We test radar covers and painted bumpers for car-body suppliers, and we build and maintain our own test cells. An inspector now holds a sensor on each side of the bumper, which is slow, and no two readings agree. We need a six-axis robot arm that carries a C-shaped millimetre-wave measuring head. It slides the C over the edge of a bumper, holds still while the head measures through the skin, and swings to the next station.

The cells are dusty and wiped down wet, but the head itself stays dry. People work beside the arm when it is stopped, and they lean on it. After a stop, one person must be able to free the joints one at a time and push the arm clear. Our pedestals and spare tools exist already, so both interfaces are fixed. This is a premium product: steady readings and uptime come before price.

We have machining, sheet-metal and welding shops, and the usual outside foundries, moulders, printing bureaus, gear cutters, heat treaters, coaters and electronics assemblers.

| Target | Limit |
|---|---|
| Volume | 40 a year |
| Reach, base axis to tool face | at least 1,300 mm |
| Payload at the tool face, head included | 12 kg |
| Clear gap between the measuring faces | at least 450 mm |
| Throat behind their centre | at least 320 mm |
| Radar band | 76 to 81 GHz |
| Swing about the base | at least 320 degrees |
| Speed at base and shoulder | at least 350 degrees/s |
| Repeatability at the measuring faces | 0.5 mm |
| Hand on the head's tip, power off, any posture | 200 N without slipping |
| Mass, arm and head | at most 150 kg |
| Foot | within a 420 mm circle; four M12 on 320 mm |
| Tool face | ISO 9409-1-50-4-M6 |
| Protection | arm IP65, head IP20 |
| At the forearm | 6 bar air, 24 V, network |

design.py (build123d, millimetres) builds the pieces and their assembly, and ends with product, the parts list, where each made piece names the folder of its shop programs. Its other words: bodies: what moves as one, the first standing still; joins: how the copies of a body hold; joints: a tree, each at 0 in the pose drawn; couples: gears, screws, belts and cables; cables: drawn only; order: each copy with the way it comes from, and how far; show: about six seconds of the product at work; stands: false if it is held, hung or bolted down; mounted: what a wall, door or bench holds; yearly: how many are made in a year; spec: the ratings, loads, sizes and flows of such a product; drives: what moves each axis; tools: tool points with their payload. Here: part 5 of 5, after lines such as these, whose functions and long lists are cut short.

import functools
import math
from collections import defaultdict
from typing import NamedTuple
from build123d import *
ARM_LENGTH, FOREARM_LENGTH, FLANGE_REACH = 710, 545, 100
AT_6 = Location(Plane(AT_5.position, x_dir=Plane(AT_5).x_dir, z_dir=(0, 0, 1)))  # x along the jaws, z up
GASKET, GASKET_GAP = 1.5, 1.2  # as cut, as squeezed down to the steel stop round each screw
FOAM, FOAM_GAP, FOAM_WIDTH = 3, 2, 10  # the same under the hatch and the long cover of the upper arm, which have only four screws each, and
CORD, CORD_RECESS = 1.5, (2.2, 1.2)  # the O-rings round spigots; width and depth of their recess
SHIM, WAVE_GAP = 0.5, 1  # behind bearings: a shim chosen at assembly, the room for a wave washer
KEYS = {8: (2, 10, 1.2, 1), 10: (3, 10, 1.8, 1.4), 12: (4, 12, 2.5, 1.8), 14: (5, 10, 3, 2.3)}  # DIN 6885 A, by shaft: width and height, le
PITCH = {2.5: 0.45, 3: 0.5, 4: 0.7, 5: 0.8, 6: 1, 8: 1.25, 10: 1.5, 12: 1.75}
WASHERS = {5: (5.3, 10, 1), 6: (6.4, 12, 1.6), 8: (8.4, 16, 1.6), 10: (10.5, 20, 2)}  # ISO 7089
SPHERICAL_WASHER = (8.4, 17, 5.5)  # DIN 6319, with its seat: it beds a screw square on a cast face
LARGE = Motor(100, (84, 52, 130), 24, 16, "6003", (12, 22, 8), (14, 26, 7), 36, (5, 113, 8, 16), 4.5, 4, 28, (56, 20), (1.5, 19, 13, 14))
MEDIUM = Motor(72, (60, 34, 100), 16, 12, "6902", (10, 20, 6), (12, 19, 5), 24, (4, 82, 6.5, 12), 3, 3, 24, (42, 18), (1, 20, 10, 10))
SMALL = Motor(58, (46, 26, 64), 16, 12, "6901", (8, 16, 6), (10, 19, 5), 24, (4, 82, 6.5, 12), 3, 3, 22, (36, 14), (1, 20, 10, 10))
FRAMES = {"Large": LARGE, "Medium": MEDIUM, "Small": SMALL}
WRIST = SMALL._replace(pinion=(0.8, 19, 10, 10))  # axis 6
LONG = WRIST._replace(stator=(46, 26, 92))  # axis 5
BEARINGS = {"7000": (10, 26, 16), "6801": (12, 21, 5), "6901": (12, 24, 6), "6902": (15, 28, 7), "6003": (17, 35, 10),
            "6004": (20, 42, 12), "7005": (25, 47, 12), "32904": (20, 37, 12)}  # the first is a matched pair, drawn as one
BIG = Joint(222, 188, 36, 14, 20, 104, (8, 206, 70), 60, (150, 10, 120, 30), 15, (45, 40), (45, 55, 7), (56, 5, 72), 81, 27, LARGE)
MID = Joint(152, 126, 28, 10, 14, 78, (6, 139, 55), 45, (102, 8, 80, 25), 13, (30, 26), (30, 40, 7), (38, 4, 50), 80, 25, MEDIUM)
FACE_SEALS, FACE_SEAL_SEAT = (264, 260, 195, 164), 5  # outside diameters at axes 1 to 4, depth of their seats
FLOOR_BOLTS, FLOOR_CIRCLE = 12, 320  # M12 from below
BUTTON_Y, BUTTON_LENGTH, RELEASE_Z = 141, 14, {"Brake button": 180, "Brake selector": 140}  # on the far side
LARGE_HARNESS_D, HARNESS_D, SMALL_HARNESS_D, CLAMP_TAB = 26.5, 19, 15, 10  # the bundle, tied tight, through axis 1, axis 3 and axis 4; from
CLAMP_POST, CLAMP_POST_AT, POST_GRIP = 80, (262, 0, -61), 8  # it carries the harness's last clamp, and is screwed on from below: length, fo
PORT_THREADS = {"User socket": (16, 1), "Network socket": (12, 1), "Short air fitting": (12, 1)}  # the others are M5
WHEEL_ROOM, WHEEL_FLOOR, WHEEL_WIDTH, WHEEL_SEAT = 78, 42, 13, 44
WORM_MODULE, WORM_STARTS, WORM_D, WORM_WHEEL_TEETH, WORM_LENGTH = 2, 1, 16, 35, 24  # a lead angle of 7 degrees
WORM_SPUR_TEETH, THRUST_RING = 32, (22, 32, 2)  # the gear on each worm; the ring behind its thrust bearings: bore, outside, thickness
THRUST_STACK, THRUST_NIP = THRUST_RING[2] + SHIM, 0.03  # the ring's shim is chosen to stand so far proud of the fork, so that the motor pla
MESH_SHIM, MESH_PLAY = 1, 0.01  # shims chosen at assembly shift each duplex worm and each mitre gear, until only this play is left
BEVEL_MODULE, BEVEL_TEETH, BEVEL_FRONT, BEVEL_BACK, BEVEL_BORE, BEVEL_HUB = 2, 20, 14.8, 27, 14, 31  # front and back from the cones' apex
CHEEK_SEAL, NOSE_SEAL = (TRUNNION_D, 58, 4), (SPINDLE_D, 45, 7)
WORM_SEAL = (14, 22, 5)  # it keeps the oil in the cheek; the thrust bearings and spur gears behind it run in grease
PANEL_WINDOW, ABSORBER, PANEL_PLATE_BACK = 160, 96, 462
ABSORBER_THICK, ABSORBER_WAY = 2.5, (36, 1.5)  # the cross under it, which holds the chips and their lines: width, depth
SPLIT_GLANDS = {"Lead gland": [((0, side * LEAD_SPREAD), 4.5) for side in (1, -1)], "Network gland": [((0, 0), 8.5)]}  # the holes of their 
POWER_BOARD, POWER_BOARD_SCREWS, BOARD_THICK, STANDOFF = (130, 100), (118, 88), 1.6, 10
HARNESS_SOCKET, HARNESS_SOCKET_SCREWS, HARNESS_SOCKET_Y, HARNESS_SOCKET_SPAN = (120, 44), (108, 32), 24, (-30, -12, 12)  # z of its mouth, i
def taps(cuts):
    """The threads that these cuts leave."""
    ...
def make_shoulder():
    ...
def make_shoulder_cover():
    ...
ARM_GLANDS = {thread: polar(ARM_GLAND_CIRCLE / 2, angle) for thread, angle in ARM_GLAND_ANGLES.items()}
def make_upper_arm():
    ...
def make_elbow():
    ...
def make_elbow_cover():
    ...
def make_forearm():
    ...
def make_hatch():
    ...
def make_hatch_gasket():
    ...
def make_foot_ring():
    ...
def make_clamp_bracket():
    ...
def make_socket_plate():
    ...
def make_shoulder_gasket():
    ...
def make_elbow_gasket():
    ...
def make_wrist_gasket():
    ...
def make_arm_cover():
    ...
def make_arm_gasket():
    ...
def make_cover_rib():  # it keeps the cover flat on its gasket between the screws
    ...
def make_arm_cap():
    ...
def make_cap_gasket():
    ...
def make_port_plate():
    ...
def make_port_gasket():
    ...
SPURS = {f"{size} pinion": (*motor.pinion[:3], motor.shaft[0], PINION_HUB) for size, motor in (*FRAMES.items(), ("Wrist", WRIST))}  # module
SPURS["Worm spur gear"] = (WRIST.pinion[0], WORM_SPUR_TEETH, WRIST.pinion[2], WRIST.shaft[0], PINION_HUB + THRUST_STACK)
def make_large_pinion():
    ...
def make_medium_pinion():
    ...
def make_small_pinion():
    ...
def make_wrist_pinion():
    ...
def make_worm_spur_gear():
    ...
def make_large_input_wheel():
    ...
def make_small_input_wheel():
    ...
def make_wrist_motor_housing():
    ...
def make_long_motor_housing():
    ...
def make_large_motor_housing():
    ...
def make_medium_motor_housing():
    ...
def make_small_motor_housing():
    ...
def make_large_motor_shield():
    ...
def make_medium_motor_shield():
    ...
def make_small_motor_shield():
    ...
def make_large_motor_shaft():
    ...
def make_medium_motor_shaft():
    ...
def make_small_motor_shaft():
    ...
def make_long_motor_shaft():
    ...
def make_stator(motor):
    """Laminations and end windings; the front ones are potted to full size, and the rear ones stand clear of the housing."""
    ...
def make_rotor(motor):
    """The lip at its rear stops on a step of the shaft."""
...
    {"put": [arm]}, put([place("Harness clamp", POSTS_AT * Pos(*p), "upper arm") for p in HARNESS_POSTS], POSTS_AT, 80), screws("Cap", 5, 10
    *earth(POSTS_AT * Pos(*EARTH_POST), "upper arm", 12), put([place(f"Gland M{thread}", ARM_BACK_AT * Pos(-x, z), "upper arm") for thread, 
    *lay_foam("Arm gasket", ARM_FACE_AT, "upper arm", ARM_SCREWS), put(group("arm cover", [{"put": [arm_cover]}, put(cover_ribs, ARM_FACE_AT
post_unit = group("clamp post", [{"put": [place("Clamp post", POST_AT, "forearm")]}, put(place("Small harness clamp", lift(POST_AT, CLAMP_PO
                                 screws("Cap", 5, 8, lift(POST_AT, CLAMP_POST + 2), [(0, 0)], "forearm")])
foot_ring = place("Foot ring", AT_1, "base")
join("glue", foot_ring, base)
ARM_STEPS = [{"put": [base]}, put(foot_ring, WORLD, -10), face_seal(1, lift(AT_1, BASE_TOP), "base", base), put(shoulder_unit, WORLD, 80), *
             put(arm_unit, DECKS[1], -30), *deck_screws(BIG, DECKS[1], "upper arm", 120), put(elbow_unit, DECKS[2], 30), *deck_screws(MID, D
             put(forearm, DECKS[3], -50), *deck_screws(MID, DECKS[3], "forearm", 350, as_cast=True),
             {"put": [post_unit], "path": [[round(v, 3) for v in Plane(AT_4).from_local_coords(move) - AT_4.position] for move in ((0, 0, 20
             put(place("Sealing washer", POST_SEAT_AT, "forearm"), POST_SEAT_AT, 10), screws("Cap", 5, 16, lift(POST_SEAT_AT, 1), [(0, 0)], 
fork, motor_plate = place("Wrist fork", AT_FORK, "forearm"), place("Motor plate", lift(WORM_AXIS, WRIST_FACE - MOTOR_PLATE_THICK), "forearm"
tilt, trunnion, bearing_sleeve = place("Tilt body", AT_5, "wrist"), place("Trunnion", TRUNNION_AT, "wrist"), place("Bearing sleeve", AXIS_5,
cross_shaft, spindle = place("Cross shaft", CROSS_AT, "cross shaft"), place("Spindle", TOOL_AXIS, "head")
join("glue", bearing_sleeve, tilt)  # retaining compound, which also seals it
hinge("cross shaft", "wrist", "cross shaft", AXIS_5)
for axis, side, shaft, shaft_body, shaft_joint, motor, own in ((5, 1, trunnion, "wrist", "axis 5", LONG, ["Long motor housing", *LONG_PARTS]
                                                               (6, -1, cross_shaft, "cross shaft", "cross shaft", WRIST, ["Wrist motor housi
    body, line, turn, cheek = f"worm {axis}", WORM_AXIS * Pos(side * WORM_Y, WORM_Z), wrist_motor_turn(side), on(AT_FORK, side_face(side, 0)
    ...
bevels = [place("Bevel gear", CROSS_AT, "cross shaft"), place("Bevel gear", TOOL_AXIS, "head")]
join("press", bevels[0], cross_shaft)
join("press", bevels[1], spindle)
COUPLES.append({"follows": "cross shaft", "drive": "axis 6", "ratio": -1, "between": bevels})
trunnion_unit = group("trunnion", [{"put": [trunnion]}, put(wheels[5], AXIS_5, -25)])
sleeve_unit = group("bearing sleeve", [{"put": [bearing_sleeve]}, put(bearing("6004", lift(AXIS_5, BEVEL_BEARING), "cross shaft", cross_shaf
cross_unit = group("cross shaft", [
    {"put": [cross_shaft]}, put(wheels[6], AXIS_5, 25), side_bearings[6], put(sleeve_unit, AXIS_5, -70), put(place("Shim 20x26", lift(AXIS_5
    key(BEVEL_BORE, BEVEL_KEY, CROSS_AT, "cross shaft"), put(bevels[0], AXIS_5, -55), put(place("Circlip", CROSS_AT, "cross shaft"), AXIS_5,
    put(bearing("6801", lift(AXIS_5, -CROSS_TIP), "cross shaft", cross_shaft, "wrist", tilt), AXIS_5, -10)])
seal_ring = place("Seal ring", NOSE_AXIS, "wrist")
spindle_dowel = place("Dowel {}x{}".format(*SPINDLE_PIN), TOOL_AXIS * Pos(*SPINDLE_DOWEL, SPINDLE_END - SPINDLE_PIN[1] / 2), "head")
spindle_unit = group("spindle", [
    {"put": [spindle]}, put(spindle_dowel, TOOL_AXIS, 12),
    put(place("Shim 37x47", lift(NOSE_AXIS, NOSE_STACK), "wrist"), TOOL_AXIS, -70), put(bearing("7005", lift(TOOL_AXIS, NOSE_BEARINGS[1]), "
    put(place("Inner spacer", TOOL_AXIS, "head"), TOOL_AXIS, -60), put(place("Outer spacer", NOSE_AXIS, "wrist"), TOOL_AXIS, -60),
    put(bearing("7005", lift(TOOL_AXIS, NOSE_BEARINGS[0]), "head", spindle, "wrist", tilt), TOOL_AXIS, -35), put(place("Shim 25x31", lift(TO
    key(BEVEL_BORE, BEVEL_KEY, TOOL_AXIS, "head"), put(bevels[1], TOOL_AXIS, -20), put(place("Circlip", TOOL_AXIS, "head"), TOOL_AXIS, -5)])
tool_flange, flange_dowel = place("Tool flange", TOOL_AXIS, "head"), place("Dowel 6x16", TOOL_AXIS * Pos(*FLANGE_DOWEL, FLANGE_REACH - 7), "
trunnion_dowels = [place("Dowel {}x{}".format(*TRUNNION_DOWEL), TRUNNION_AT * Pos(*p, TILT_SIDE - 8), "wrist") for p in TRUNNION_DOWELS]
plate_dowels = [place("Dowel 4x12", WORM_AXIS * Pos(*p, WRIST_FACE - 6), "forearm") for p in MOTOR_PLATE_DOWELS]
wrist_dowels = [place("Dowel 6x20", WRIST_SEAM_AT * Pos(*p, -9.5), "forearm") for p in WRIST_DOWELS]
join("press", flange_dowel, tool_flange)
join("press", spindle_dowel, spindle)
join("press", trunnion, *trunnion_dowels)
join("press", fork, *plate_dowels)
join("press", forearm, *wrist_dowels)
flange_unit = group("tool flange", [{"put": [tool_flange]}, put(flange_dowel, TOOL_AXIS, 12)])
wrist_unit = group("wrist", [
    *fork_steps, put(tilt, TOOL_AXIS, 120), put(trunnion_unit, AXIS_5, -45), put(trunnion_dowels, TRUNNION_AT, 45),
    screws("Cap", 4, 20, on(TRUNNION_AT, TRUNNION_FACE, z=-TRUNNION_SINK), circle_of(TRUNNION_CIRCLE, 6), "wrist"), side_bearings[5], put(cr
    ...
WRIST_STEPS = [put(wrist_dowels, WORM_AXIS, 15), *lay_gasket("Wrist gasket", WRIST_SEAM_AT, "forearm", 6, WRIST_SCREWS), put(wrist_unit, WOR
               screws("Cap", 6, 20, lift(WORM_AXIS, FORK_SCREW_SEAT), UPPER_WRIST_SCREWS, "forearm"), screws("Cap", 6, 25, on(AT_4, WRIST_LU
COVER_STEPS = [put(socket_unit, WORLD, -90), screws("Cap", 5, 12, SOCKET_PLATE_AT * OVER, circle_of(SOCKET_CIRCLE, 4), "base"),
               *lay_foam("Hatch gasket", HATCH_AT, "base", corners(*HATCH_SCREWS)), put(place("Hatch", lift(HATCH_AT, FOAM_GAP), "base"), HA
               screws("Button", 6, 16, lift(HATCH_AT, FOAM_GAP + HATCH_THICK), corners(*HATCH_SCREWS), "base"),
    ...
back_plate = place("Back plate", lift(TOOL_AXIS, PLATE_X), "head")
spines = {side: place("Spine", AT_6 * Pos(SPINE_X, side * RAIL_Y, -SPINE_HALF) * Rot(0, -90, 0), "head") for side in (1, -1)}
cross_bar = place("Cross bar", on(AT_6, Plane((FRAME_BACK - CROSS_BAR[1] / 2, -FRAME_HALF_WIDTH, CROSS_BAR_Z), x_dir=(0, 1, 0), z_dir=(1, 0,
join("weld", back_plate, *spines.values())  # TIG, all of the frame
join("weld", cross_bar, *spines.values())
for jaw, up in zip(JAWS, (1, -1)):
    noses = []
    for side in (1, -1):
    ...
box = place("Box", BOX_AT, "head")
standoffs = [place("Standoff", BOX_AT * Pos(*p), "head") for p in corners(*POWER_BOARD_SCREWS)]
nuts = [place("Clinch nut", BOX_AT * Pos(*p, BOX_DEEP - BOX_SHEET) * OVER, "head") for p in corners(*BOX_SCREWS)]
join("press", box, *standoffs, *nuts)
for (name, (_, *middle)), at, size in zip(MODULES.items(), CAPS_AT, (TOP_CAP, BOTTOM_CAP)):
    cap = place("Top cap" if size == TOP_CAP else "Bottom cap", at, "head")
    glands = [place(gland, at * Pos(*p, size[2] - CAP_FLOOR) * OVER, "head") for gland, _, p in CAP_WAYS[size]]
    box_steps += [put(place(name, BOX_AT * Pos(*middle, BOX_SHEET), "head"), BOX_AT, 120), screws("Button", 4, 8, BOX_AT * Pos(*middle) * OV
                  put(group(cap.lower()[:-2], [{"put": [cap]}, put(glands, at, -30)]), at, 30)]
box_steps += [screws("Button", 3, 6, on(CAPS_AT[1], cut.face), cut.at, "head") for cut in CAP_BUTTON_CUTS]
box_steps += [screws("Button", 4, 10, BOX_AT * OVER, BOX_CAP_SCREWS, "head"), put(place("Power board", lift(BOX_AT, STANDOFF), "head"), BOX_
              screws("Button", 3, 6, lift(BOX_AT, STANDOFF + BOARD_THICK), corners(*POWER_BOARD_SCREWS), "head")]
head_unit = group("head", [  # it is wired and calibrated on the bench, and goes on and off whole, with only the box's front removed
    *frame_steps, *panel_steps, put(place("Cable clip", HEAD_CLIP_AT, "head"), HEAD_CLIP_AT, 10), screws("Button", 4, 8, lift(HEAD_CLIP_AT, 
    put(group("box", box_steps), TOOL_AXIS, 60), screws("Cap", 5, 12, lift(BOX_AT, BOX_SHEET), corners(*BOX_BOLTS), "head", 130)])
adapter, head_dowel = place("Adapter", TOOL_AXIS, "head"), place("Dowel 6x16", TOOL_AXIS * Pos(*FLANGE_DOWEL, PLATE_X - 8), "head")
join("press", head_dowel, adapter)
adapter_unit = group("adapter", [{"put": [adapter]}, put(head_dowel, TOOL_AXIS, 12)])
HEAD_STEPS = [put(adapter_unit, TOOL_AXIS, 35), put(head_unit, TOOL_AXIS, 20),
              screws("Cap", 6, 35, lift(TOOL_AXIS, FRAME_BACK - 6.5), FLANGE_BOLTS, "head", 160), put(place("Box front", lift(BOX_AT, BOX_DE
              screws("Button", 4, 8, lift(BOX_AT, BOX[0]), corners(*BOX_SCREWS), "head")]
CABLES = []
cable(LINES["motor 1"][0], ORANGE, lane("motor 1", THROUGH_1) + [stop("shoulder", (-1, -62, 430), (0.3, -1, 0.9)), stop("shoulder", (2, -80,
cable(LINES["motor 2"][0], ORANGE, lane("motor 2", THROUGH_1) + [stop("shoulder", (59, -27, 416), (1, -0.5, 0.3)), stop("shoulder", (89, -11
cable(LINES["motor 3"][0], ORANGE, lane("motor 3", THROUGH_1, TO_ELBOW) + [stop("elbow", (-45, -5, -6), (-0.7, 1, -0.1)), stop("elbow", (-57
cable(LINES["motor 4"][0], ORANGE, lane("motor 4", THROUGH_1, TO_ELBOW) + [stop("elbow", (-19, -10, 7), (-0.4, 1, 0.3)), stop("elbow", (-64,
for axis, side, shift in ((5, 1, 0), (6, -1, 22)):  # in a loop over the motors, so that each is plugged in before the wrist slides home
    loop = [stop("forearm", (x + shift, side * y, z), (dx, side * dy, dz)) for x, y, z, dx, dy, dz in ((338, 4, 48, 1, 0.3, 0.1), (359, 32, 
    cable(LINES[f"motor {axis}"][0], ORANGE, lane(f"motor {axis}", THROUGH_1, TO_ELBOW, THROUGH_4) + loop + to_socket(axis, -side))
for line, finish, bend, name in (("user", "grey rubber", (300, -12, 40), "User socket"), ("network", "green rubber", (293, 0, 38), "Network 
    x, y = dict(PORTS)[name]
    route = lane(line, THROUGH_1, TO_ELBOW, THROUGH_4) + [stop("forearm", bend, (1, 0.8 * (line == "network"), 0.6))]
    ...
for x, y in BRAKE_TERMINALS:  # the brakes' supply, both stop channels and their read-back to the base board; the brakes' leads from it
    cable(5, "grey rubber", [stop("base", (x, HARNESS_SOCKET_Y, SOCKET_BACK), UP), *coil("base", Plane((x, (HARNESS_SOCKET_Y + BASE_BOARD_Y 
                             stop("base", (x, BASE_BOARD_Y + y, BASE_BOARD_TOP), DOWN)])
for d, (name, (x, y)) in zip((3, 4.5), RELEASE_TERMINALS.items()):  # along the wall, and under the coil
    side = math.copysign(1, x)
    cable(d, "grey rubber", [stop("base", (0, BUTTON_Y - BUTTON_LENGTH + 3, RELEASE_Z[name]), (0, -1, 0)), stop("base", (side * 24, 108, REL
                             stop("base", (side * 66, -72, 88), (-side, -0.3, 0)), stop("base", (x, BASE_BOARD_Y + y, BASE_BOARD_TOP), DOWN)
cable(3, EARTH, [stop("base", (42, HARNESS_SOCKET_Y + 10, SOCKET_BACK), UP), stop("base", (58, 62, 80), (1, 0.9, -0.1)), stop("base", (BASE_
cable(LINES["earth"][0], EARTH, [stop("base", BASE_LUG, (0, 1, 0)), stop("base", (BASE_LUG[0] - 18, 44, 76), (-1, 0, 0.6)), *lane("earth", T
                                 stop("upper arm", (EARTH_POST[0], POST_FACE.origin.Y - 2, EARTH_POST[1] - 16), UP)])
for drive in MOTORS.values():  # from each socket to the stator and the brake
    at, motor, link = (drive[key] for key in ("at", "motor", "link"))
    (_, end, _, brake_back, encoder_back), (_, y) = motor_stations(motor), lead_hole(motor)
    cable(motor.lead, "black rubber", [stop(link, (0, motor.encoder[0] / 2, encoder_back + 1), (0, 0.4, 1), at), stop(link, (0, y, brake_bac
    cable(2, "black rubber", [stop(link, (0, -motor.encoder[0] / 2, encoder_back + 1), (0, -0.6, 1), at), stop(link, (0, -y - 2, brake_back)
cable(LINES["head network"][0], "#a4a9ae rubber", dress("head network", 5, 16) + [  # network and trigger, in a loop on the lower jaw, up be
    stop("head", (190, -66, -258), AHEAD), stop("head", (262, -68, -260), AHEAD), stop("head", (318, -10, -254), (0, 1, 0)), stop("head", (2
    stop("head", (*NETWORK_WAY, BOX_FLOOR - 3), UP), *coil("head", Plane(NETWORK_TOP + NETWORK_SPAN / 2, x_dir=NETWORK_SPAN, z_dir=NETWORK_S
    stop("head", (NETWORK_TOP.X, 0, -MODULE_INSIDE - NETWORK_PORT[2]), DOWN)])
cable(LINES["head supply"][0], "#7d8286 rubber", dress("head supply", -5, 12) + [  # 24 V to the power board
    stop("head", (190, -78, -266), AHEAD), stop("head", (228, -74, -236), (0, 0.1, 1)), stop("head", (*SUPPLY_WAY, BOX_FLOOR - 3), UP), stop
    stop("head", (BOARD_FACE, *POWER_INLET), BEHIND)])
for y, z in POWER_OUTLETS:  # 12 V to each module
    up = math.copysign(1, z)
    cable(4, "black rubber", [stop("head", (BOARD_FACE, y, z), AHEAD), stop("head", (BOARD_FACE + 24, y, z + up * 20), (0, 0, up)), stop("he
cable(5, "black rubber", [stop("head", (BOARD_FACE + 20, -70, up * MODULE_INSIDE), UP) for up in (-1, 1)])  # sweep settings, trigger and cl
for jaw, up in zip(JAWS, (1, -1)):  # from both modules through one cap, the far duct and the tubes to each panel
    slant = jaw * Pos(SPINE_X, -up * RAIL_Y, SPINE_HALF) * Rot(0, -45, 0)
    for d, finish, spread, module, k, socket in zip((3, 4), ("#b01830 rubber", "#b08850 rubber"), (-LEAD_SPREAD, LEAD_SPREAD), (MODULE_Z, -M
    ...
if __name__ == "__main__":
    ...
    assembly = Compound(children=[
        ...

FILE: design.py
        *copies("Shoulder", make_shoulder()),  # Shoulder
        *copies("Upper arm", make_upper_arm()),  # Upper arm
        *copies("Elbow", make_elbow()),  # Elbow
        *copies("Forearm", make_forearm()),  # Forearm
        *copies("Large reducer case", make_reducer_case(BIG)),  # Large reducer case
        *copies("Large gear case", make_large_gear_case()),  # Large gear case
        *copies("Large reducer output", make_reducer_output(BIG)),  # Large reducer output
        *copies("Large cable tube", make_large_cable_tube()),  # Large cable tube
        *copies("Large reducer input", make_reducer_input(BIG)),  # Large reducer input
        *copies("Large input wheel", make_large_input_wheel()),  # Large input wheel
        *copies("Dowel 6x20", make_dowel(6, 20)),  # Dowel 6x20
        *copies("Dowel 6x60", make_dowel(6, BIG.dowel)),  # Dowel 6x60
        *copies("Dowel 6x45", make_dowel(6, MID.dowel)),  # Dowel 6x45
        *copies("Large motor housing", make_large_motor_housing()),  # Large motor housing
        *copies("Large stator", make_stator(LARGE)),  # Large stator
        *copies("Large motor shield", make_large_motor_shield()),  # Large motor shield
        *copies("Large brake", make_brake(LARGE)),  # Large brake
        *copies("Large encoder", make_encoder(LARGE)),  # Large encoder
        *copies("Large motor shaft", make_large_motor_shaft()),  # Large motor shaft
        *copies("Large rotor", make_rotor(LARGE)),  # Large rotor
        *copies("Large brake disc", make_brake_disc(LARGE)),  # Large brake disc
        *copies("Large encoder disc", make_encoder_disc(LARGE)),  # Large encoder disc
        *copies("Large pinion", make_large_pinion()),  # Large pinion
        *copies("Bearing 6003 inner", make_inner_ring("6003")),  # Bearing 6003 inner
        *copies("Bearing 6003 outer", make_outer_ring("6003")),  # Bearing 6003 outer
        *copies("Wave washer 35", make_wave_washer(35)),  # Wave washer 35
        *copies("Cap screw M4x55", make_cap_screw(4, 55)),  # Cap screw M4x55
        *copies("Cap screw M3x25", make_cap_screw(3, 25)),  # Cap screw M3x25
        *copies("Lip seal 14x26x7", make_lip_seal(14, 26, 7)),  # Lip seal 14x26x7
        *copies("Key 4x4x12", make_key(12)),  # Key 4x4x12
        *copies("Lip seal 45x55x7", make_lip_seal(45, 55, 7)),  # Lip seal 45x55x7
        *copies("Large O-ring", make_o_ring(BIG)),  # Large O-ring
        *copies("Cap screw M5x12", make_cap_screw(5, 12)),  # Cap screw M5x12
        *copies("Cap screw M4x20", make_cap_screw(4, 20)),  # Cap screw M4x20
        *copies("Oil plug", make_oil_plug()),  # Oil plug
        *copies("O-ring 36x1.5", make_spigot_ring(36)),  # O-ring 36x1.5
        *copies("Cap screw M5x16", make_cap_screw(5, 16)),  # Cap screw M5x16
        *copies("Cap screw M8x70", make_cap_screw(8, 70)),  # Cap screw M8x70
        *copies("Face seal 2", make_face_seal(2)),  # Face seal 2
        *copies("Small reducer case", make_reducer_case(MID)),  # Small reducer case
        *copies("Small gear case", make_small_gear_case()),  # Small gear case
        *copies("Small reducer output", make_reducer_output(MID)),  # Small reducer output
        *copies("Small cable tube", make_small_cable_tube()),  # Small cable tube
        *copies("Small reducer input", make_reducer_input(MID)),  # Small reducer input
        *copies("Small input wheel", make_small_input_wheel()),  # Small input wheel
        *copies("Medium motor housing", make_medium_motor_housing()),  # Medium motor housing
        *copies("Medium stator", make_stator(MEDIUM)),  # Medium stator
        *copies("Medium motor shield", make_medium_motor_shield()),  # Medium motor shield
        *copies("Medium brake", make_brake(MEDIUM)),  # Medium brake
        *copies("Medium encoder", make_encoder(MEDIUM)),  # Medium encoder
        *copies("Medium motor shaft", make_medium_motor_shaft()),  # Medium motor shaft
        *copies("Medium rotor", make_rotor(MEDIUM)),  # Medium rotor
        *copies("Medium brake disc", make_brake_disc(MEDIUM)),  # Medium brake disc
        *copies("Medium encoder disc", make_encoder_disc(MEDIUM)),  # Medium encoder disc
        *copies("Medium pinion", make_medium_pinion()),  # Medium pinion
        *copies("Bearing 6902 inner", make_inner_ring("6902")),  # Bearing 6902 inner
        *copies("Bearing 6902 outer", make_outer_ring("6902")),  # Bearing 6902 outer
        *copies("Wave washer 28", make_wave_washer(28)),  # Wave washer 28
        *copies("Lip seal 12x19x5", make_lip_seal(*MEDIUM.seal)),  # Lip seal 12x19x5
        *copies("Key 3x3x10", make_key(10)),  # Key 3x3x10
        *copies("Small pinion", make_small_pinion()),  # Small pinion
        *copies("Bearing 6901 inner", make_inner_ring("6901")),  # Bearing 6901 inner
        *copies("Bearing 6901 outer", make_outer_ring("6901")),  # Bearing 6901 outer
        *copies("Wave washer 24", make_wave_washer(24)),  # Wave washer 24
        *copies("Cap screw M3x45", make_cap_screw(3, 45)),  # Cap screw M3x45
        *copies("Lip seal 10x19x5", make_lip_seal(10, 19, 5)),  # Lip seal 10x19x5
        *copies("Key 2x2x10", make_key(8)),  # Key 2x2x10
        *copies("Lip seal 30x40x7", make_lip_seal(30, 40, 7)),  # Lip seal 30x40x7
        *copies("Small O-ring", make_o_ring(MID)),  # Small O-ring
        *copies("Cap screw M4x12", make_cap_screw(4, 12)),  # Cap screw M4x12
        *copies("O-ring 24x1.5", make_spigot_ring(24)),  # O-ring 24x1.5
        *copies("Cap screw M6x55", make_cap_screw(6, 55)),  # Cap screw M6x55
        *copies("Cap screw M6x50", make_cap_screw(6, 50)),  # Cap screw M6x50
        *copies("Small motor housing", make_small_motor_housing()),  # Small motor housing
        *copies("Small stator", make_stator(SMALL)),  # Small stator
        *copies("Small motor shield", make_small_motor_shield()),  # Small motor shield
        *copies("Small brake", make_brake(SMALL)),  # Small brake
        *copies("Small encoder", make_encoder(SMALL)),  # Small encoder
        *copies("Small motor shaft", make_small_motor_shaft()),  # Small motor shaft
        *copies("Small rotor", make_rotor(SMALL)),  # Small rotor
        *copies("Small brake disc", make_brake_disc(SMALL)),  # Small brake disc
        *copies("Small encoder disc", make_encoder_disc(SMALL)),  # Small encoder disc
        *copies("Cap screw M3x20", make_cap_screw(3, 20)),  # Cap screw M3x20
        *copies("Cap screw M3x40", make_cap_screw(3, 40)),  # Cap screw M3x40
        *copies("Face seal 3", make_face_seal(3)),  # Face seal 3
        *copies("Face seal 4", make_face_seal(4)),  # Face seal 4
        *copies("Socket plate", make_socket_plate()),  # Socket plate
        *copies("Harness socket", make_harness_socket()),  # Harness socket
        *copies("Cap screw M4x8", make_cap_screw(4, 8)),  # Cap screw M4x8
        *copies("Ring terminal", make_ring_terminal()),  # Ring terminal
        *copies("Washer M5", make_washer(*WASHERS[5])),  # Washer M5
        *copies("Lock washer", make_washer(*WASHERS[5])),  # Lock washer
        *copies("Cap screw M5x8", make_cap_screw(5, 8)),  # Cap screw M5x8
        *copies("Spacer bolt", make_spacer_bolt()),  # Spacer bolt
        *copies("Base board", make_base_board()),  # Base board
        *copies("Button screw M3x6", make_button_screw(3, 6)),  # Button screw M3x6
        *copies("Harness clamp", make_harness_clamp(HARNESS_D)),  # Harness clamp
        *copies("Large harness clamp", make_harness_clamp(LARGE_HARNESS_D)),  # Large harness clamp
        *copies("Small harness clamp", make_harness_clamp(SMALL_HARNESS_D)),  # Small harness clamp
        *copies("Clamp bracket", make_clamp_bracket()),  # Clamp bracket
        *copies("Cap screw M4x10", make_cap_screw(4, 10)),  # Cap screw M4x10
        *copies("Clamp post", make_clamp_post()),  # Clamp post
        *copies("Sealing washer", make_washer(*WASHERS[5])),  # Sealing washer
        *copies("Cap screw M5x10", make_cap_screw(5, 10)),  # Cap screw M5x10
        *copies("Arm gasket", make_arm_gasket()),  # Arm gasket
        *copies("Gasket stop 6", make_washer(6.1, 12, GASKET_GAP)),  # Gasket stop 6
        *copies("Arm cover", make_arm_cover()),  # Arm cover
        *copies("Cover rib", make_cover_rib()),  # Cover rib
        *copies("Foam stop", make_washer(6.1, 12, FOAM_GAP)),  # Foam stop
        *copies("Foot ring", make_foot_ring()),  # Foot ring
        *copies("Face seal 1", make_face_seal(1)),  # Face seal 1
        *copies("Cap screw M10x30", make_cap_screw(10, 30)),  # Cap screw M10x30
        *copies("Cap screw M8x25", make_cap_screw(8, 25)),  # Cap screw M8x25
        *copies("Cap screw M8x30", make_cap_screw(8, 30)),  # Cap screw M8x30
        *copies("Washer M10", make_washer(*WASHERS[10])),  # Washer M10
        *copies("Washer M8", make_washer(*WASHERS[8])),  # Washer M8
        *copies("Spherical washer", make_washer(*SPHERICAL_WASHER)),  # Spherical washer
        *copies("Wrist fork", make_wrist_fork()),  # Wrist fork
        *copies("Motor plate", make_motor_plate()),  # Motor plate
        *copies("Tilt body", make_tilt_body()),  # Tilt body
        *copies("Trunnion", make_trunnion()),  # Trunnion
        *copies("Cross shaft", make_cross_shaft()),  # Cross shaft
        *copies("Bearing sleeve", make_bearing_sleeve()),  # Bearing sleeve
        *copies("Lip seal 50x58x4", make_lip_seal(*CHEEK_SEAL)),  # Lip seal 50x58x4
        *copies("Spindle", make_spindle()),  # Spindle
        *copies("Worm", make_worm()),  # Worm
        *copies("Worm spur gear", make_worm_spur_gear()),  # Worm spur gear
        *copies("Shim 10x14", make_washer(10.1, 14, MESH_SHIM)),  # Shim 10x14
        *copies("Thrust ring", make_washer(*THRUST_RING)),  # Thrust ring
        *copies("Shim 22x32", make_washer(*THRUST_RING[:2], SHIM + THRUST_NIP)),  # Shim 22x32
        *copies("Washer M6", make_washer(*WASHERS[6])),  # Washer M6
        *copies("Needle bearing", make_needle_bearing()),  # Needle bearing
        *copies("Worm wheel", make_worm_wheel()),  # Worm wheel
        *copies("Lip seal 14x22x5", make_lip_seal(*WORM_SEAL)),  # Lip seal 14x22x5
        *copies("Bearing 7000 inner", make_inner_ring("7000")),  # Bearing 7000 inner
        *copies("Bearing 7000 outer", make_outer_ring("7000")),  # Bearing 7000 outer
        *copies("Lock nut", make_lock_nut()),  # Lock nut
        *copies("Wrist motor housing", make_wrist_motor_housing()),  # Wrist motor housing
        *copies("Long motor housing", make_long_motor_housing()),  # Long motor housing
        *copies("Long stator", make_stator(LONG)),  # Long stator
        *copies("Long rotor", make_rotor(LONG)),  # Long rotor
        *copies("Long motor shaft", make_long_motor_shaft()),  # Long motor shaft
        *copies("Light brake", make_brake(WRIST)),  # Light brake
        *copies("Light brake disc", make_brake_disc(WRIST)),  # Light brake disc
        *copies("Wrist pinion", make_wrist_pinion()),  # Wrist pinion
        *copies("Side cap", make_side_cap()),  # Side cap
        *copies("Bearing 32904 inner", make_cone()),  # Bearing 32904 inner
        *copies("Bearing 32904 outer", make_cup()),  # Bearing 32904 outer
        *copies("Shim 32x37", make_washer(32.1, 36.9, SHIM)),  # Shim 32x37
        *copies("O-ring 78x1.5", make_spigot_ring(WHEEL_ROOM)),  # O-ring 78x1.5
        *copies("Button screw M5x12", make_button_screw(5, 12)),  # Button screw M5x12
        *copies("Dowel 4x12", make_dowel(4, 12)),  # Dowel 4x12
        *copies("Cap screw M5x30", make_cap_screw(5, 30)),  # Cap screw M5x30
        *copies("Bevel gear", make_bevel_gear()),  # Bevel gear
        *copies("Bearing 6004 inner", make_inner_ring("6004")),  # Bearing 6004 inner
        *copies("Bearing 6004 outer", make_outer_ring("6004")),  # Bearing 6004 outer
        *copies("Bearing 7005 inner", make_inner_ring("7005")),  # Bearing 7005 inner
        *copies("Bearing 7005 outer", make_outer_ring("7005")),  # Bearing 7005 outer
        *copies("Key 5x5x10", make_key(BEVEL_BORE)),  # Key 5x5x10
        *copies("Circlip", make_circlip()),  # Circlip
        *copies("Bearing 6801 inner", make_inner_ring("6801")),  # Bearing 6801 inner
        *copies("Bearing 6801 outer", make_outer_ring("6801")),  # Bearing 6801 outer
        *copies("Seal ring", make_seal_ring()),  # Seal ring
        *copies("Shim 37x47", make_washer(37.1, 46.9, SHIM)),  # Shim 37x47
        *copies("Shim 20x26", make_washer(20.1, 26, MESH_SHIM)),  # Shim 20x26
        *copies("Shim 25x31", make_washer(25.1, 31, MESH_SHIM)),  # Shim 25x31
        *copies("Inner spacer", make_inner_spacer()),  # Inner spacer
        *copies("Outer spacer", make_outer_spacer()),  # Outer spacer
        *copies("Tool flange", make_tool_flange()),  # Tool flange
        *copies("Dowel 6x16", make_dowel(6, 16)),  # Dowel 6x16
        *copies("Dowel 5x28", make_dowel(5, 28)),  # Dowel 5x28
        *copies("Wrist gasket", make_wrist_gasket()),  # Wrist gasket
        *copies("Cap screw M6x20", make_cap_screw(6, 20)),  # Cap screw M6x20
        *copies("O-ring 47x1.5", make_spigot_ring(NOSE_BORE)),  # O-ring 47x1.5
        *copies("Cap screw M3x12", make_cap_screw(3, 12)),  # Cap screw M3x12

        *copies("Lip seal 35x45x7", make_lip_seal(*NOSE_SEAL)),  # Lip seal 35x45x7
        *copies("Flange screw", make_cap_screw(5, 12)),  # Flange screw
        *copies("Dowel 5x16", make_dowel(*SPINDLE_PIN)),  # Dowel 5x16
        *copies("Cap screw M6x25", make_cap_screw(6, 25)),  # Cap screw M6x25
        *copies("Hatch gasket", make_hatch_gasket()),  # Hatch gasket
        *copies("Hatch", make_hatch()),  # Hatch
        *copies("Button screw M5x8", make_button_screw(5, 8)),  # Button screw M5x8
        *copies("Brake button", make_brake_button()),  # Brake button
        *copies("Brake selector", make_brake_selector()),  # Brake selector
        *copies("Shoulder gasket", make_shoulder_gasket()),  # Shoulder gasket
        *copies("Shoulder cover", make_shoulder_cover()),  # Shoulder cover
        *copies("Button screw M6x16", make_button_screw(6, 16)),  # Button screw M6x16
        *copies("Cap gasket", make_cap_gasket()),  # Cap gasket
        *copies("Gasket stop 4", make_washer(4.1, 8, GASKET_GAP)),  # Gasket stop 4
        *copies("Arm cap", make_arm_cap()),  # Arm cap
        *copies("Button screw M4x12", make_button_screw(4, 12)),  # Button screw M4x12
        *copies("Cable clip", make_cable_clip()),  # Cable clip
        *copies("Button screw M4x8", make_button_screw(4, 8)),  # Button screw M4x8
        *copies("Elbow gasket", make_elbow_gasket()),  # Elbow gasket
        *copies("Elbow cover", make_elbow_cover()),  # Elbow cover
        *copies("Port gasket", make_port_gasket()),  # Port gasket
        *copies("Gasket stop 5", make_washer(5.1, 10, GASKET_GAP)),  # Gasket stop 5
        *copies("Port plate", make_port_plate()),  # Port plate
        *copies("Air fitting", make_fitting("Air fitting")),  # Air fitting
        *copies("Short air fitting", make_fitting("Short air fitting")),  # Short air fitting
        *copies("Valve fitting", make_fitting("Valve fitting")),  # Valve fitting
        *copies("User socket", make_fitting("User socket")),  # User socket
        *copies("Network socket", make_fitting("Network socket")),  # Network socket
        *copies("Button screw M6x6", make_button_screw(6, 6)),  # Button screw M6x6
        *copies("Back plate", make_back_plate()),  # Back plate
        *copies("Spine", make_spine()),  # Spine
        *copies("Cross bar", make_cross_bar()),  # Cross bar
        *copies("Corner", make_corner()),  # Corner
        *copies("Opposite corner", make_opposite_corner()),  # Opposite corner
        *copies("Duct", make_duct()),  # Duct
        *copies("Left rail", make_left_rail()),  # Left rail
        *copies("Nose", make_nose()),  # Nose
        *copies("Brace", make_brace()),  # Brace
        *copies("Sleeve", make_sleeve()),  # Sleeve
        *copies("Right rail", make_right_rail()),  # Right rail
        *copies("Peg", make_peg()),  # Peg
        *copies("Antenna board", make_antenna_board()),  # Antenna board
        *copies("Absorber", make_absorber()),  # Absorber
        *copies("Panel plate", make_panel_plate()),  # Panel plate
        *copies("Button screw M4x40", make_button_screw(4, 40)),  # Button screw M4x40
        *copies("Panel spacer", make_panel_spacer()),  # Panel spacer
        *copies("Panel bezel", make_panel_bezel()),  # Panel bezel
        *copies("Box", make_box()),  # Box
        *copies("Standoff", make_standoff()),  # Standoff
        *copies("Clinch nut", make_clinch_nut()),  # Clinch nut
        *copies("Top cap", make_top_cap()),  # Top cap
        *copies("Gland M12", make_gland(12)),  # Gland M12
        *copies("Lead gland", make_gland(25, SPLIT_GLANDS["Lead gland"])),  # Lead gland
        *copies("Network gland", make_gland(25, SPLIT_GLANDS["Network gland"])),  # Network gland
        *copies("Signal source", make_module("Signal source")),  # Signal source
        *copies("Bottom cap", make_bottom_cap()),  # Bottom cap
        *copies("Gland M16", make_gland(16)),  # Gland M16
        *copies("Digitiser", make_module("Digitiser")),  # Digitiser
        *copies("Button screw M4x10", make_button_screw(4, 10)),  # Button screw M4x10
        *copies("Power board", make_power_board()),  # Power board
        *copies("Adapter", make_adapter()),  # Adapter
        *copies("Cap screw M6x35", make_cap_screw(6, 35)),  # Cap screw M6x35
        *copies("Box front", make_box_front()),  # Box front
    ])

GREY, BLACK, BARE = "#85827d paint", "#1c1c1e paint", "aluminium"
CAST, ALLOY, SHEET, TUBING = "aluminium A356", "aluminium 6061-T6", "aluminium 5052-H32", "aluminium 6063-T6"
SHAFT_STEEL, RUBBER = "alloy steel 42CrMo4", "rubber NBR"
MADE = [(CAST, GREY, ["Base", "Shoulder", "Shoulder cover", "Upper arm", "Elbow", "Elbow cover", "Forearm"]), (CAST, BLACK, ["Wrist fork"]),
        (ALLOY, GREY, ["Arm cover", "Cover rib", "Arm cap"]), (SHEET, GREY, ["Hatch", "Port plate"]), (ALLOY, BLACK, ["Side cap", "Tilt body", "Seal ring", "Bottom cap"]),
        (ALLOY, BARE, ["Large gear case", "Small gear case", "Motor plate", "Adapter", "Back plate", "Top cap", *(f"{size} motor {part}" for size in FRAMES for part in ("housing", "shield")), "Wrist motor housing", "Long motor housing"]),
        (SHEET, BARE, ["Socket plate", "Panel plate", "Panel spacer", "Panel bezel", "Box", "Box front"]), (TUBING, BARE, [*SAWN, "Duct", "Sleeve", "Clamp bracket"]),
        (SHAFT_STEEL, "steel", ["Large input wheel", "Small input wheel", "Trunnion", "Cross shaft", "Spindle", *(f"{size} motor shaft" for size in (*FRAMES, "Long"))]),
        ("steel C45", "steel", ["Large cable tube", "Small cable tube", "Inner spacer", "Outer spacer", "Bearing sleeve"]), ("stainless steel 303", "stainless steel", ["Tool flange"]),
        ("case-hardening steel 16MnCr5", "steel", list(SPURS)),
        (RUBBER, "black rubber", ["Foot ring", "Cap gasket"]), ("foam", "black rubber", ["Arm gasket"]), ("foam", "#d8d6d0 rubber", ["Hatch gasket"]), ("silicone", "#d8d6d0 rubber", ["Shoulder gasket", "Elbow gasket", "Port gasket", "Wrist gasket"]),
        ("FR4", "green plastic", ["Base board", "Power board"]), ("FR4", "#23252b plastic", ["Antenna board"])]
PIECES = {name: {"folder": name.lower().replace(" ", "_"), "material": material, "finish": finish} for material, finish, names in MADE for name in names}


def bought(name, what, finish, material, grams, **more):
    PIECES[name] = {"bought": what, "finish": finish, "material": material, "grams": grams, **more}


def stub(d, pitch, length):
    return [{"male": True, "d": d, "pitch": pitch, "from": [0, 0, 0], "to": [0, 0, -length]}]


# Rated torque N m, power W, current A; grams of stator and rotor. The windings reach each axis's top speed at 400 V.
# At rated torque the three smaller ones lose 70 to 75 W in their copper, which their housings shed into the castings.
for size, motor, (torque, watts, amps), (stator, rotor) in (("Large", LARGE, (7, 2200, 8.5), (2850, 1450)), ("Medium", MEDIUM, (2.7, 1000, 3.2), (1250, 350)),
                                                            ("Small", SMALL, (1.1, 450, 1.6), (470, 120)), ("Long", LONG, (1.45, 650, 2.3), (700, 185))):
    unit = f"frameless servo motor {motor.stator[0]} mm, 400 V {watts} W {amps} A, {torque} N m, with thermal protector"
    bought(f"{size} stator", unit, "copper", "steel", stator)
    bought(f"{size} rotor", unit, "blackened steel", "steel", rotor)
for size, motor, holds, grams in (("Large", LARGE, 18, 1150), ("Medium", MEDIUM, 8, 520), ("Small", SMALL, 3, 310), ("Light", WRIST, 0.6, 290)):  # N m; axis 6 has the light one, so that a braked stop spares its gears
    unit = f"power-off holding brake {motor.d} mm, 24 V, {holds} N m"
    bought(f"{size} brake", unit, "zinc steel", "steel", grams, threads=taps(brake_cuts(motor)))
    bought(f"{size} brake disc", unit, "blackened steel", "steel", grams // 14)
for (size, motor), grams in zip(FRAMES.items(), (102, 57, 42)):
    unit = f"multi-turn absolute encoder {motor.encoder[0]} mm, 5 V, with hybrid socket"
    bought(f"{size} encoder", unit, "black plastic", "aluminium", grams)
    bought(f"{size} encoder disc", unit, "steel", "steel", 10)
for size, joint, torque, grams in (("Large", BIG, 700, (6700, 6600, 1000)), ("Small", MID, 260, (2150, 2200, 380))):
    unit = f"hollow cycloidal reducer {joint.d} mm, {joint.ratio}:1, {torque} N m, with main bearings and output seal"
    for part, cuts, mass in zip(("case", "output", "input"), (reducer_case_cuts, reducer_output_cuts, reducer_input_cuts), grams):
        bought(f"{size} reducer {part}", unit, "blackened steel" if part == "case" else "steel", "steel", mass, threads=taps(cuts(joint)))
    PIECES[f"{size} O-ring"] = {"bought": f"ORING {joint.body - 4}x2"}
for size in BEARINGS:
    for part in ("inner", "outer"):
        PIECES[f"Bearing {size} {part}"] = {"bought": f"BEARING {size}"}
for part, grams in (("inner", 13), ("outer", 24)):
    bought(f"Bearing 7000 {part}", "matched pair of angular-contact ball bearings 7000 A, 30 degrees, back to back, 10 x 26 x 16", "steel", "steel", grams)
for part, rollers, balls in (("inner", 38, 28), ("outer", 18, 52)):  # grams
    bought(f"Bearing 32904 {part}", "tapered roller bearing 32904, 20 x 37 x 12", "steel", "steel", rollers)
    bought(f"Bearing 7005 {part}", "angular-contact ball bearing 7005 A, 30 degrees, 25 x 47 x 12, matched to stand back to back with light preload", "steel", "steel", balls)
bought("Needle bearing", "drawn-cup needle bearing HK 0810, 8 x 12 x 10", "steel", "steel", 3.5)
for seat in (24, 28, 35):
    bought(f"Wave washer {seat}", f"wave washer for a bearing of {seat} mm", "blackened steel", "spring steel", seat / 50, flexible=True)
for size in ("22x32", "37x47"):
    bought(f"Shim {size}", f"shim ring DIN 988 {size}x{SHIM}", "steel", "steel", 2)
bought("Shim 32x37", f"precision shim ring 32x37x{SHIM}", "steel", "steel", 1)
for size in ("10x14", "20x26", "25x31"):
    bought(f"Shim {size}", f"precision shim ring {size}x{MESH_SHIM}", "steel", "steel", int(size[:2]) / 14)
bought("Thrust ring", "support ring DIN 988 S {}x{}x{}".format(*THRUST_RING), "steel", "spring steel", 7)
for d in (4, 5, 6):
    bought(f"Gasket stop {d}", f"stainless shim ring {d}x{2 * d}x{GASKET_GAP}", "stainless steel", "stainless steel", round(0.022 * d * d, 1))
for width, length, *_ in KEYS.values():
    bought(f"Key {width}x{width}x{length}", f"parallel key DIN 6885 A {width}x{width}x{length}", "steel", "steel", round(0.0075 * width * width * length, 1))
for name in [name for name in PLACES if name.startswith("Lip seal")]:
    bought(name, f"radial shaft seal {name.split()[-1]} FKM", "#5a3a2a rubber", "rubber FKM", int(name.split("x")[1]) // 5)
for axis, d in enumerate(FACE_SEALS, 1):
    bought(f"Face seal {axis}", f"axial face seal {d} mm NBR", "black rubber", RUBBER, d // 9)
for name, what, grams in (("Air fitting", "push-in air fitting M5 with blanking plug", 12), ("Short air fitting", "push-in bulkhead union M12 x 1, for 4 mm tube at both ends", 16), ("Valve fitting", "self-sealing air coupling M5", 18),
                          ("User socket", "M16 panel socket, 12 poles, with cap", 50), ("Network socket", "M12 panel socket, X-coded", 16)):
    bought(name, what, "nickel", "brass", grams, threads=stub(*PORT_THREADS.get(name, (5, 0.8)), 7))
bought("Bevel gear", f"mitre gear, module {BEVEL_MODULE}, {BEVEL_TEETH} teeth, case-hardened and lapped", "steel", "case-hardening steel 16MnCr5", 65)
bought("Worm", f"duplex worm shaft, module {WORM_MODULE}, {WORM_STARTS} start, case-hardened and ground", "steel", "case-hardening steel 16MnCr5", 135,
       threads=[{"male": True, "d": WORM_THREAD, "pitch": PITCH[WORM_THREAD], "from": [0, 0, WORM_NUT], "to": [0, 0, WORM_TAIL]}])
bought("Worm wheel", f"throated duplex worm wheel, module {WORM_MODULE}, {WORM_WHEEL_TEETH} teeth, aluminium bronze CuAl10Ni, matched to its worm", "bronze", "aluminium bronze", 225)
bought("Circlip", f"circlip DIN 471 {BEVEL_BORE} x 1", "blackened steel", "spring steel", 1, flexible=True)
bought("Brake button", "sealed push button M12, 24 V 2 A", "stainless steel", "stainless steel", 14, threads=stub(12, 1, BUTTON_LENGTH))
bought("Brake selector", "sealed rotary switch M12, off and 6 positions, 24 V 2 A", "black plastic", "stainless steel", 18, threads=stub(12, 1, BUTTON_LENGTH))
for name, d in (("Large harness clamp", LARGE_HARNESS_D), ("Harness clamp", HARNESS_D), ("Small harness clamp", SMALL_HARNESS_D)):
    bought(name, f"screw-on cable saddle with a rubber-lined locking strap, for a bundle of {d} mm", "black plastic", "PA6", round(d / 4))
for name, holes in SPLIT_GLANDS.items():
    bought(name, f"split cable gland M25 x 1.5, for leads with their plugs on, with a slit insert for {len(holes)} x {holes[0][1] - 0.5:g} mm", "black plastic", "PA6", 22, threads=stub(25, 1.5, 8))
bought("Clamp post", f"hexagon spacer M5 x {CLAMP_POST}, tapped at both ends", "zinc steel", "steel", 50, threads=taps(CLAMP_POST_CUTS))
bought("Sealing washer", "bonded sealing washer M5", "zinc steel", "steel", 0.4)
bought("Spherical washer", "spherical washer with conical seat, DIN 6319 C and D, for M8", "blackened steel", "steel", 7)  # the two are drawn as one
bought("Foam stop", f"stainless spacer ring 6x12x{FOAM_GAP}", "stainless steel", "stainless steel", 1.3)
bought("Ring terminal", "earth lug, ring terminal M5, 6 mm2", "tin", "copper", 2)
bought("Lock washer", "serrated lock washer DIN 6798 A 5.3", "zinc steel", "spring steel", 0.4)  # drawn without its teeth
bought("Harness socket", "hybrid panel socket, 500 V, 6 poles 25 A, 12 poles 10 A and 54 for signals, with earth contact, and air contact with a push-in collet", "grey paint", "aluminium", 260)
bought("Spacer bolt", "hexagon spacer M3 x 10", "brass", "brass", 2, threads=stub(3, 0.5, 5) + [{"male": False, "d": 3, "pitch": 0.5, "from": [0, 0, STANDOFF], "to": [0, 0, STANDOFF - 7]}])
bought("Cable clip", "cable saddle with two ties", "black plastic", "PA6", 6)
bought("Absorber", f"self-adhesive millimetre-wave absorber {ABSORBER} x {ABSORBER} x {ABSORBER_THICK}, on four pads", "#a9a6a8 plastic", "silicone", 35)
bought("Signal source", "synthesiser module 19 to 20.5 GHz, with control and trigger port and two 2.92 mm outputs, 12 V 15 W", BARE, "aluminium", 900, threads=taps(MODULE_CUTS["Signal source"]))
bought("Digitiser", "digitiser module with network port, 12 V 18 W", BARE, "aluminium", 700, threads=taps(MODULE_CUTS["Digitiser"]))
PIECES.update(SCREWS, **{f"Dowel {size}": {"bought": f"ISO2338 {size}"} for size in ("4x12", "5x16", "5x28", "6x16", "6x20", "6x45", "6x60")})
PIECES.update({f"O-ring {d}x{CORD}": {"bought": f"ORING {d}x{CORD}"} for d in (SMALL.spigot, LARGE.spigot, NOSE_BORE, WHEEL_ROOM)}, **{f"Gland M{d}": {"bought": f"GLAND M{d}"} for d in ARM_GLANDS})
PIECES.update({"Flange screw": {"bought": "ISO4762 M5x12 12.9"}, "Lock nut": {"bought": "ISO7040 M6"}}, **{f"Washer M{d}": {"bought": f"ISO7089 M{d}"} for d in WASHERS})
PIECES.update({"Oil plug": {"bought": "ISO4026 M8x8"}, "Standoff": {"bought": f"STANDOFF M3x{STANDOFF}"}, "Clinch nut": {"bought": "CLINCH M4"}})

# Rated and peak torque in N m, speed in degrees a second: motor x ratio x 0.85 through a reducer, x 0.65 through a worm; axis 6 is rated well below that. The ratios are 115, 115, 100, 100, 59 and 59.
# In a braked stop the wrist's brakes slip at about 250 and 50 N m. The thrust bearings of axis 5 bear 275 N m at rest, and the mitre gears of axis 6 bear 70.
RATINGS = [(680, 1750, 400), (680, 1750, 390), (228, 660, 420), (120, 270, 540), (55, 85, 475), (12, 28, 760)]
AIR_IN = tuple((SOCKET_PLATE_AT * Pos(0, HARNESS_SOCKET_Y) * Pos(*AIR_CONTACT, HARNESS_SOCKET_SPAN[1] + 2)).position)
AIR_OUT = tuple(lift(PLACES["Short air fitting"][0], 16).position)
TOOL_POINT = tuple((AT_6 * Pos(FLANGE_REACH, 0, 0)).position)

product = {
    "name": "Radar test robot", "yearly": 40, "pieces": PIECES,
    "bodies": {"base": BODIES["base"], **BODIES}, "joins": JOINS, "couples": COUPLES,
    "joints": JOINTS,  # the ranges are the bare arm's; with this head on, the controller's zones keep it off forearm, shoulder and base
    "drives": [{"joint": f"axis {axis}", "by": MOTORS[axis]["by"], "rated": rated, "peak": peak, "speed": speed, "brake": True, **({"with": "axis 5"} if axis == 6 else {})}
               for axis, (rated, peak, speed) in enumerate(RATINGS, 1)],
    "tools": [{"on": tool_flange, "at": TOOL_POINT, "payload_kg": 12}],
    "cables": CABLES,  # each ends in a keyed plug, drawn as its end only
    "order": GROUPS + ARM_STEPS + WRIST_STEPS + COVER_STEPS + HEAD_STEPS,  # the harness is threaded, the gear cases oiled and the wrist greased before the covers close
    "show": [{"move": {"axis 2": 14, "axis 3": -10, "axis 5": 4}, "seconds": 0.7},
             {"move": {"axis 2": -24, "axis 3": 30, "axis 5": -6}, "seconds": 1},
             {"move": {"axis 2": 10, "axis 3": 10, "axis 4": 20, "axis 5": -30, "axis 6": -20}, "seconds": 0.9},
             {"move": {"axis 1": 185, "axis 6": 70}, "seconds": 1.6},
             {"move": {"axis 2": -28, "axis 3": 22, "axis 4": 60, "axis 5": 10, "axis 6": 30}, "seconds": 1},
             {"move": {f"axis {axis}": 0 for axis in range(1, 7)}, "seconds": 1.6}],
    "stands": False, "mounted": [base],
    "spec": {"grams": 129000,  # 117 kg of arm, and 12 kg of head, which is an estimate
             "ip": 65,  # of the arm; the head is IP20
             "loads": [{"on": "Peg-1", "newtons": 200, "way": [0, 0, -1]}],  # a hand on the tip of a jaw
             "flows": [{"of": "air", "bar": 6, "in": AIR_IN, "out": AIR_OUT, "bore": 2}],
             "mates": [[tool_flange, "PCD 50"], [base, f"PCD {FLOOR_CIRCLE}"]]},
}
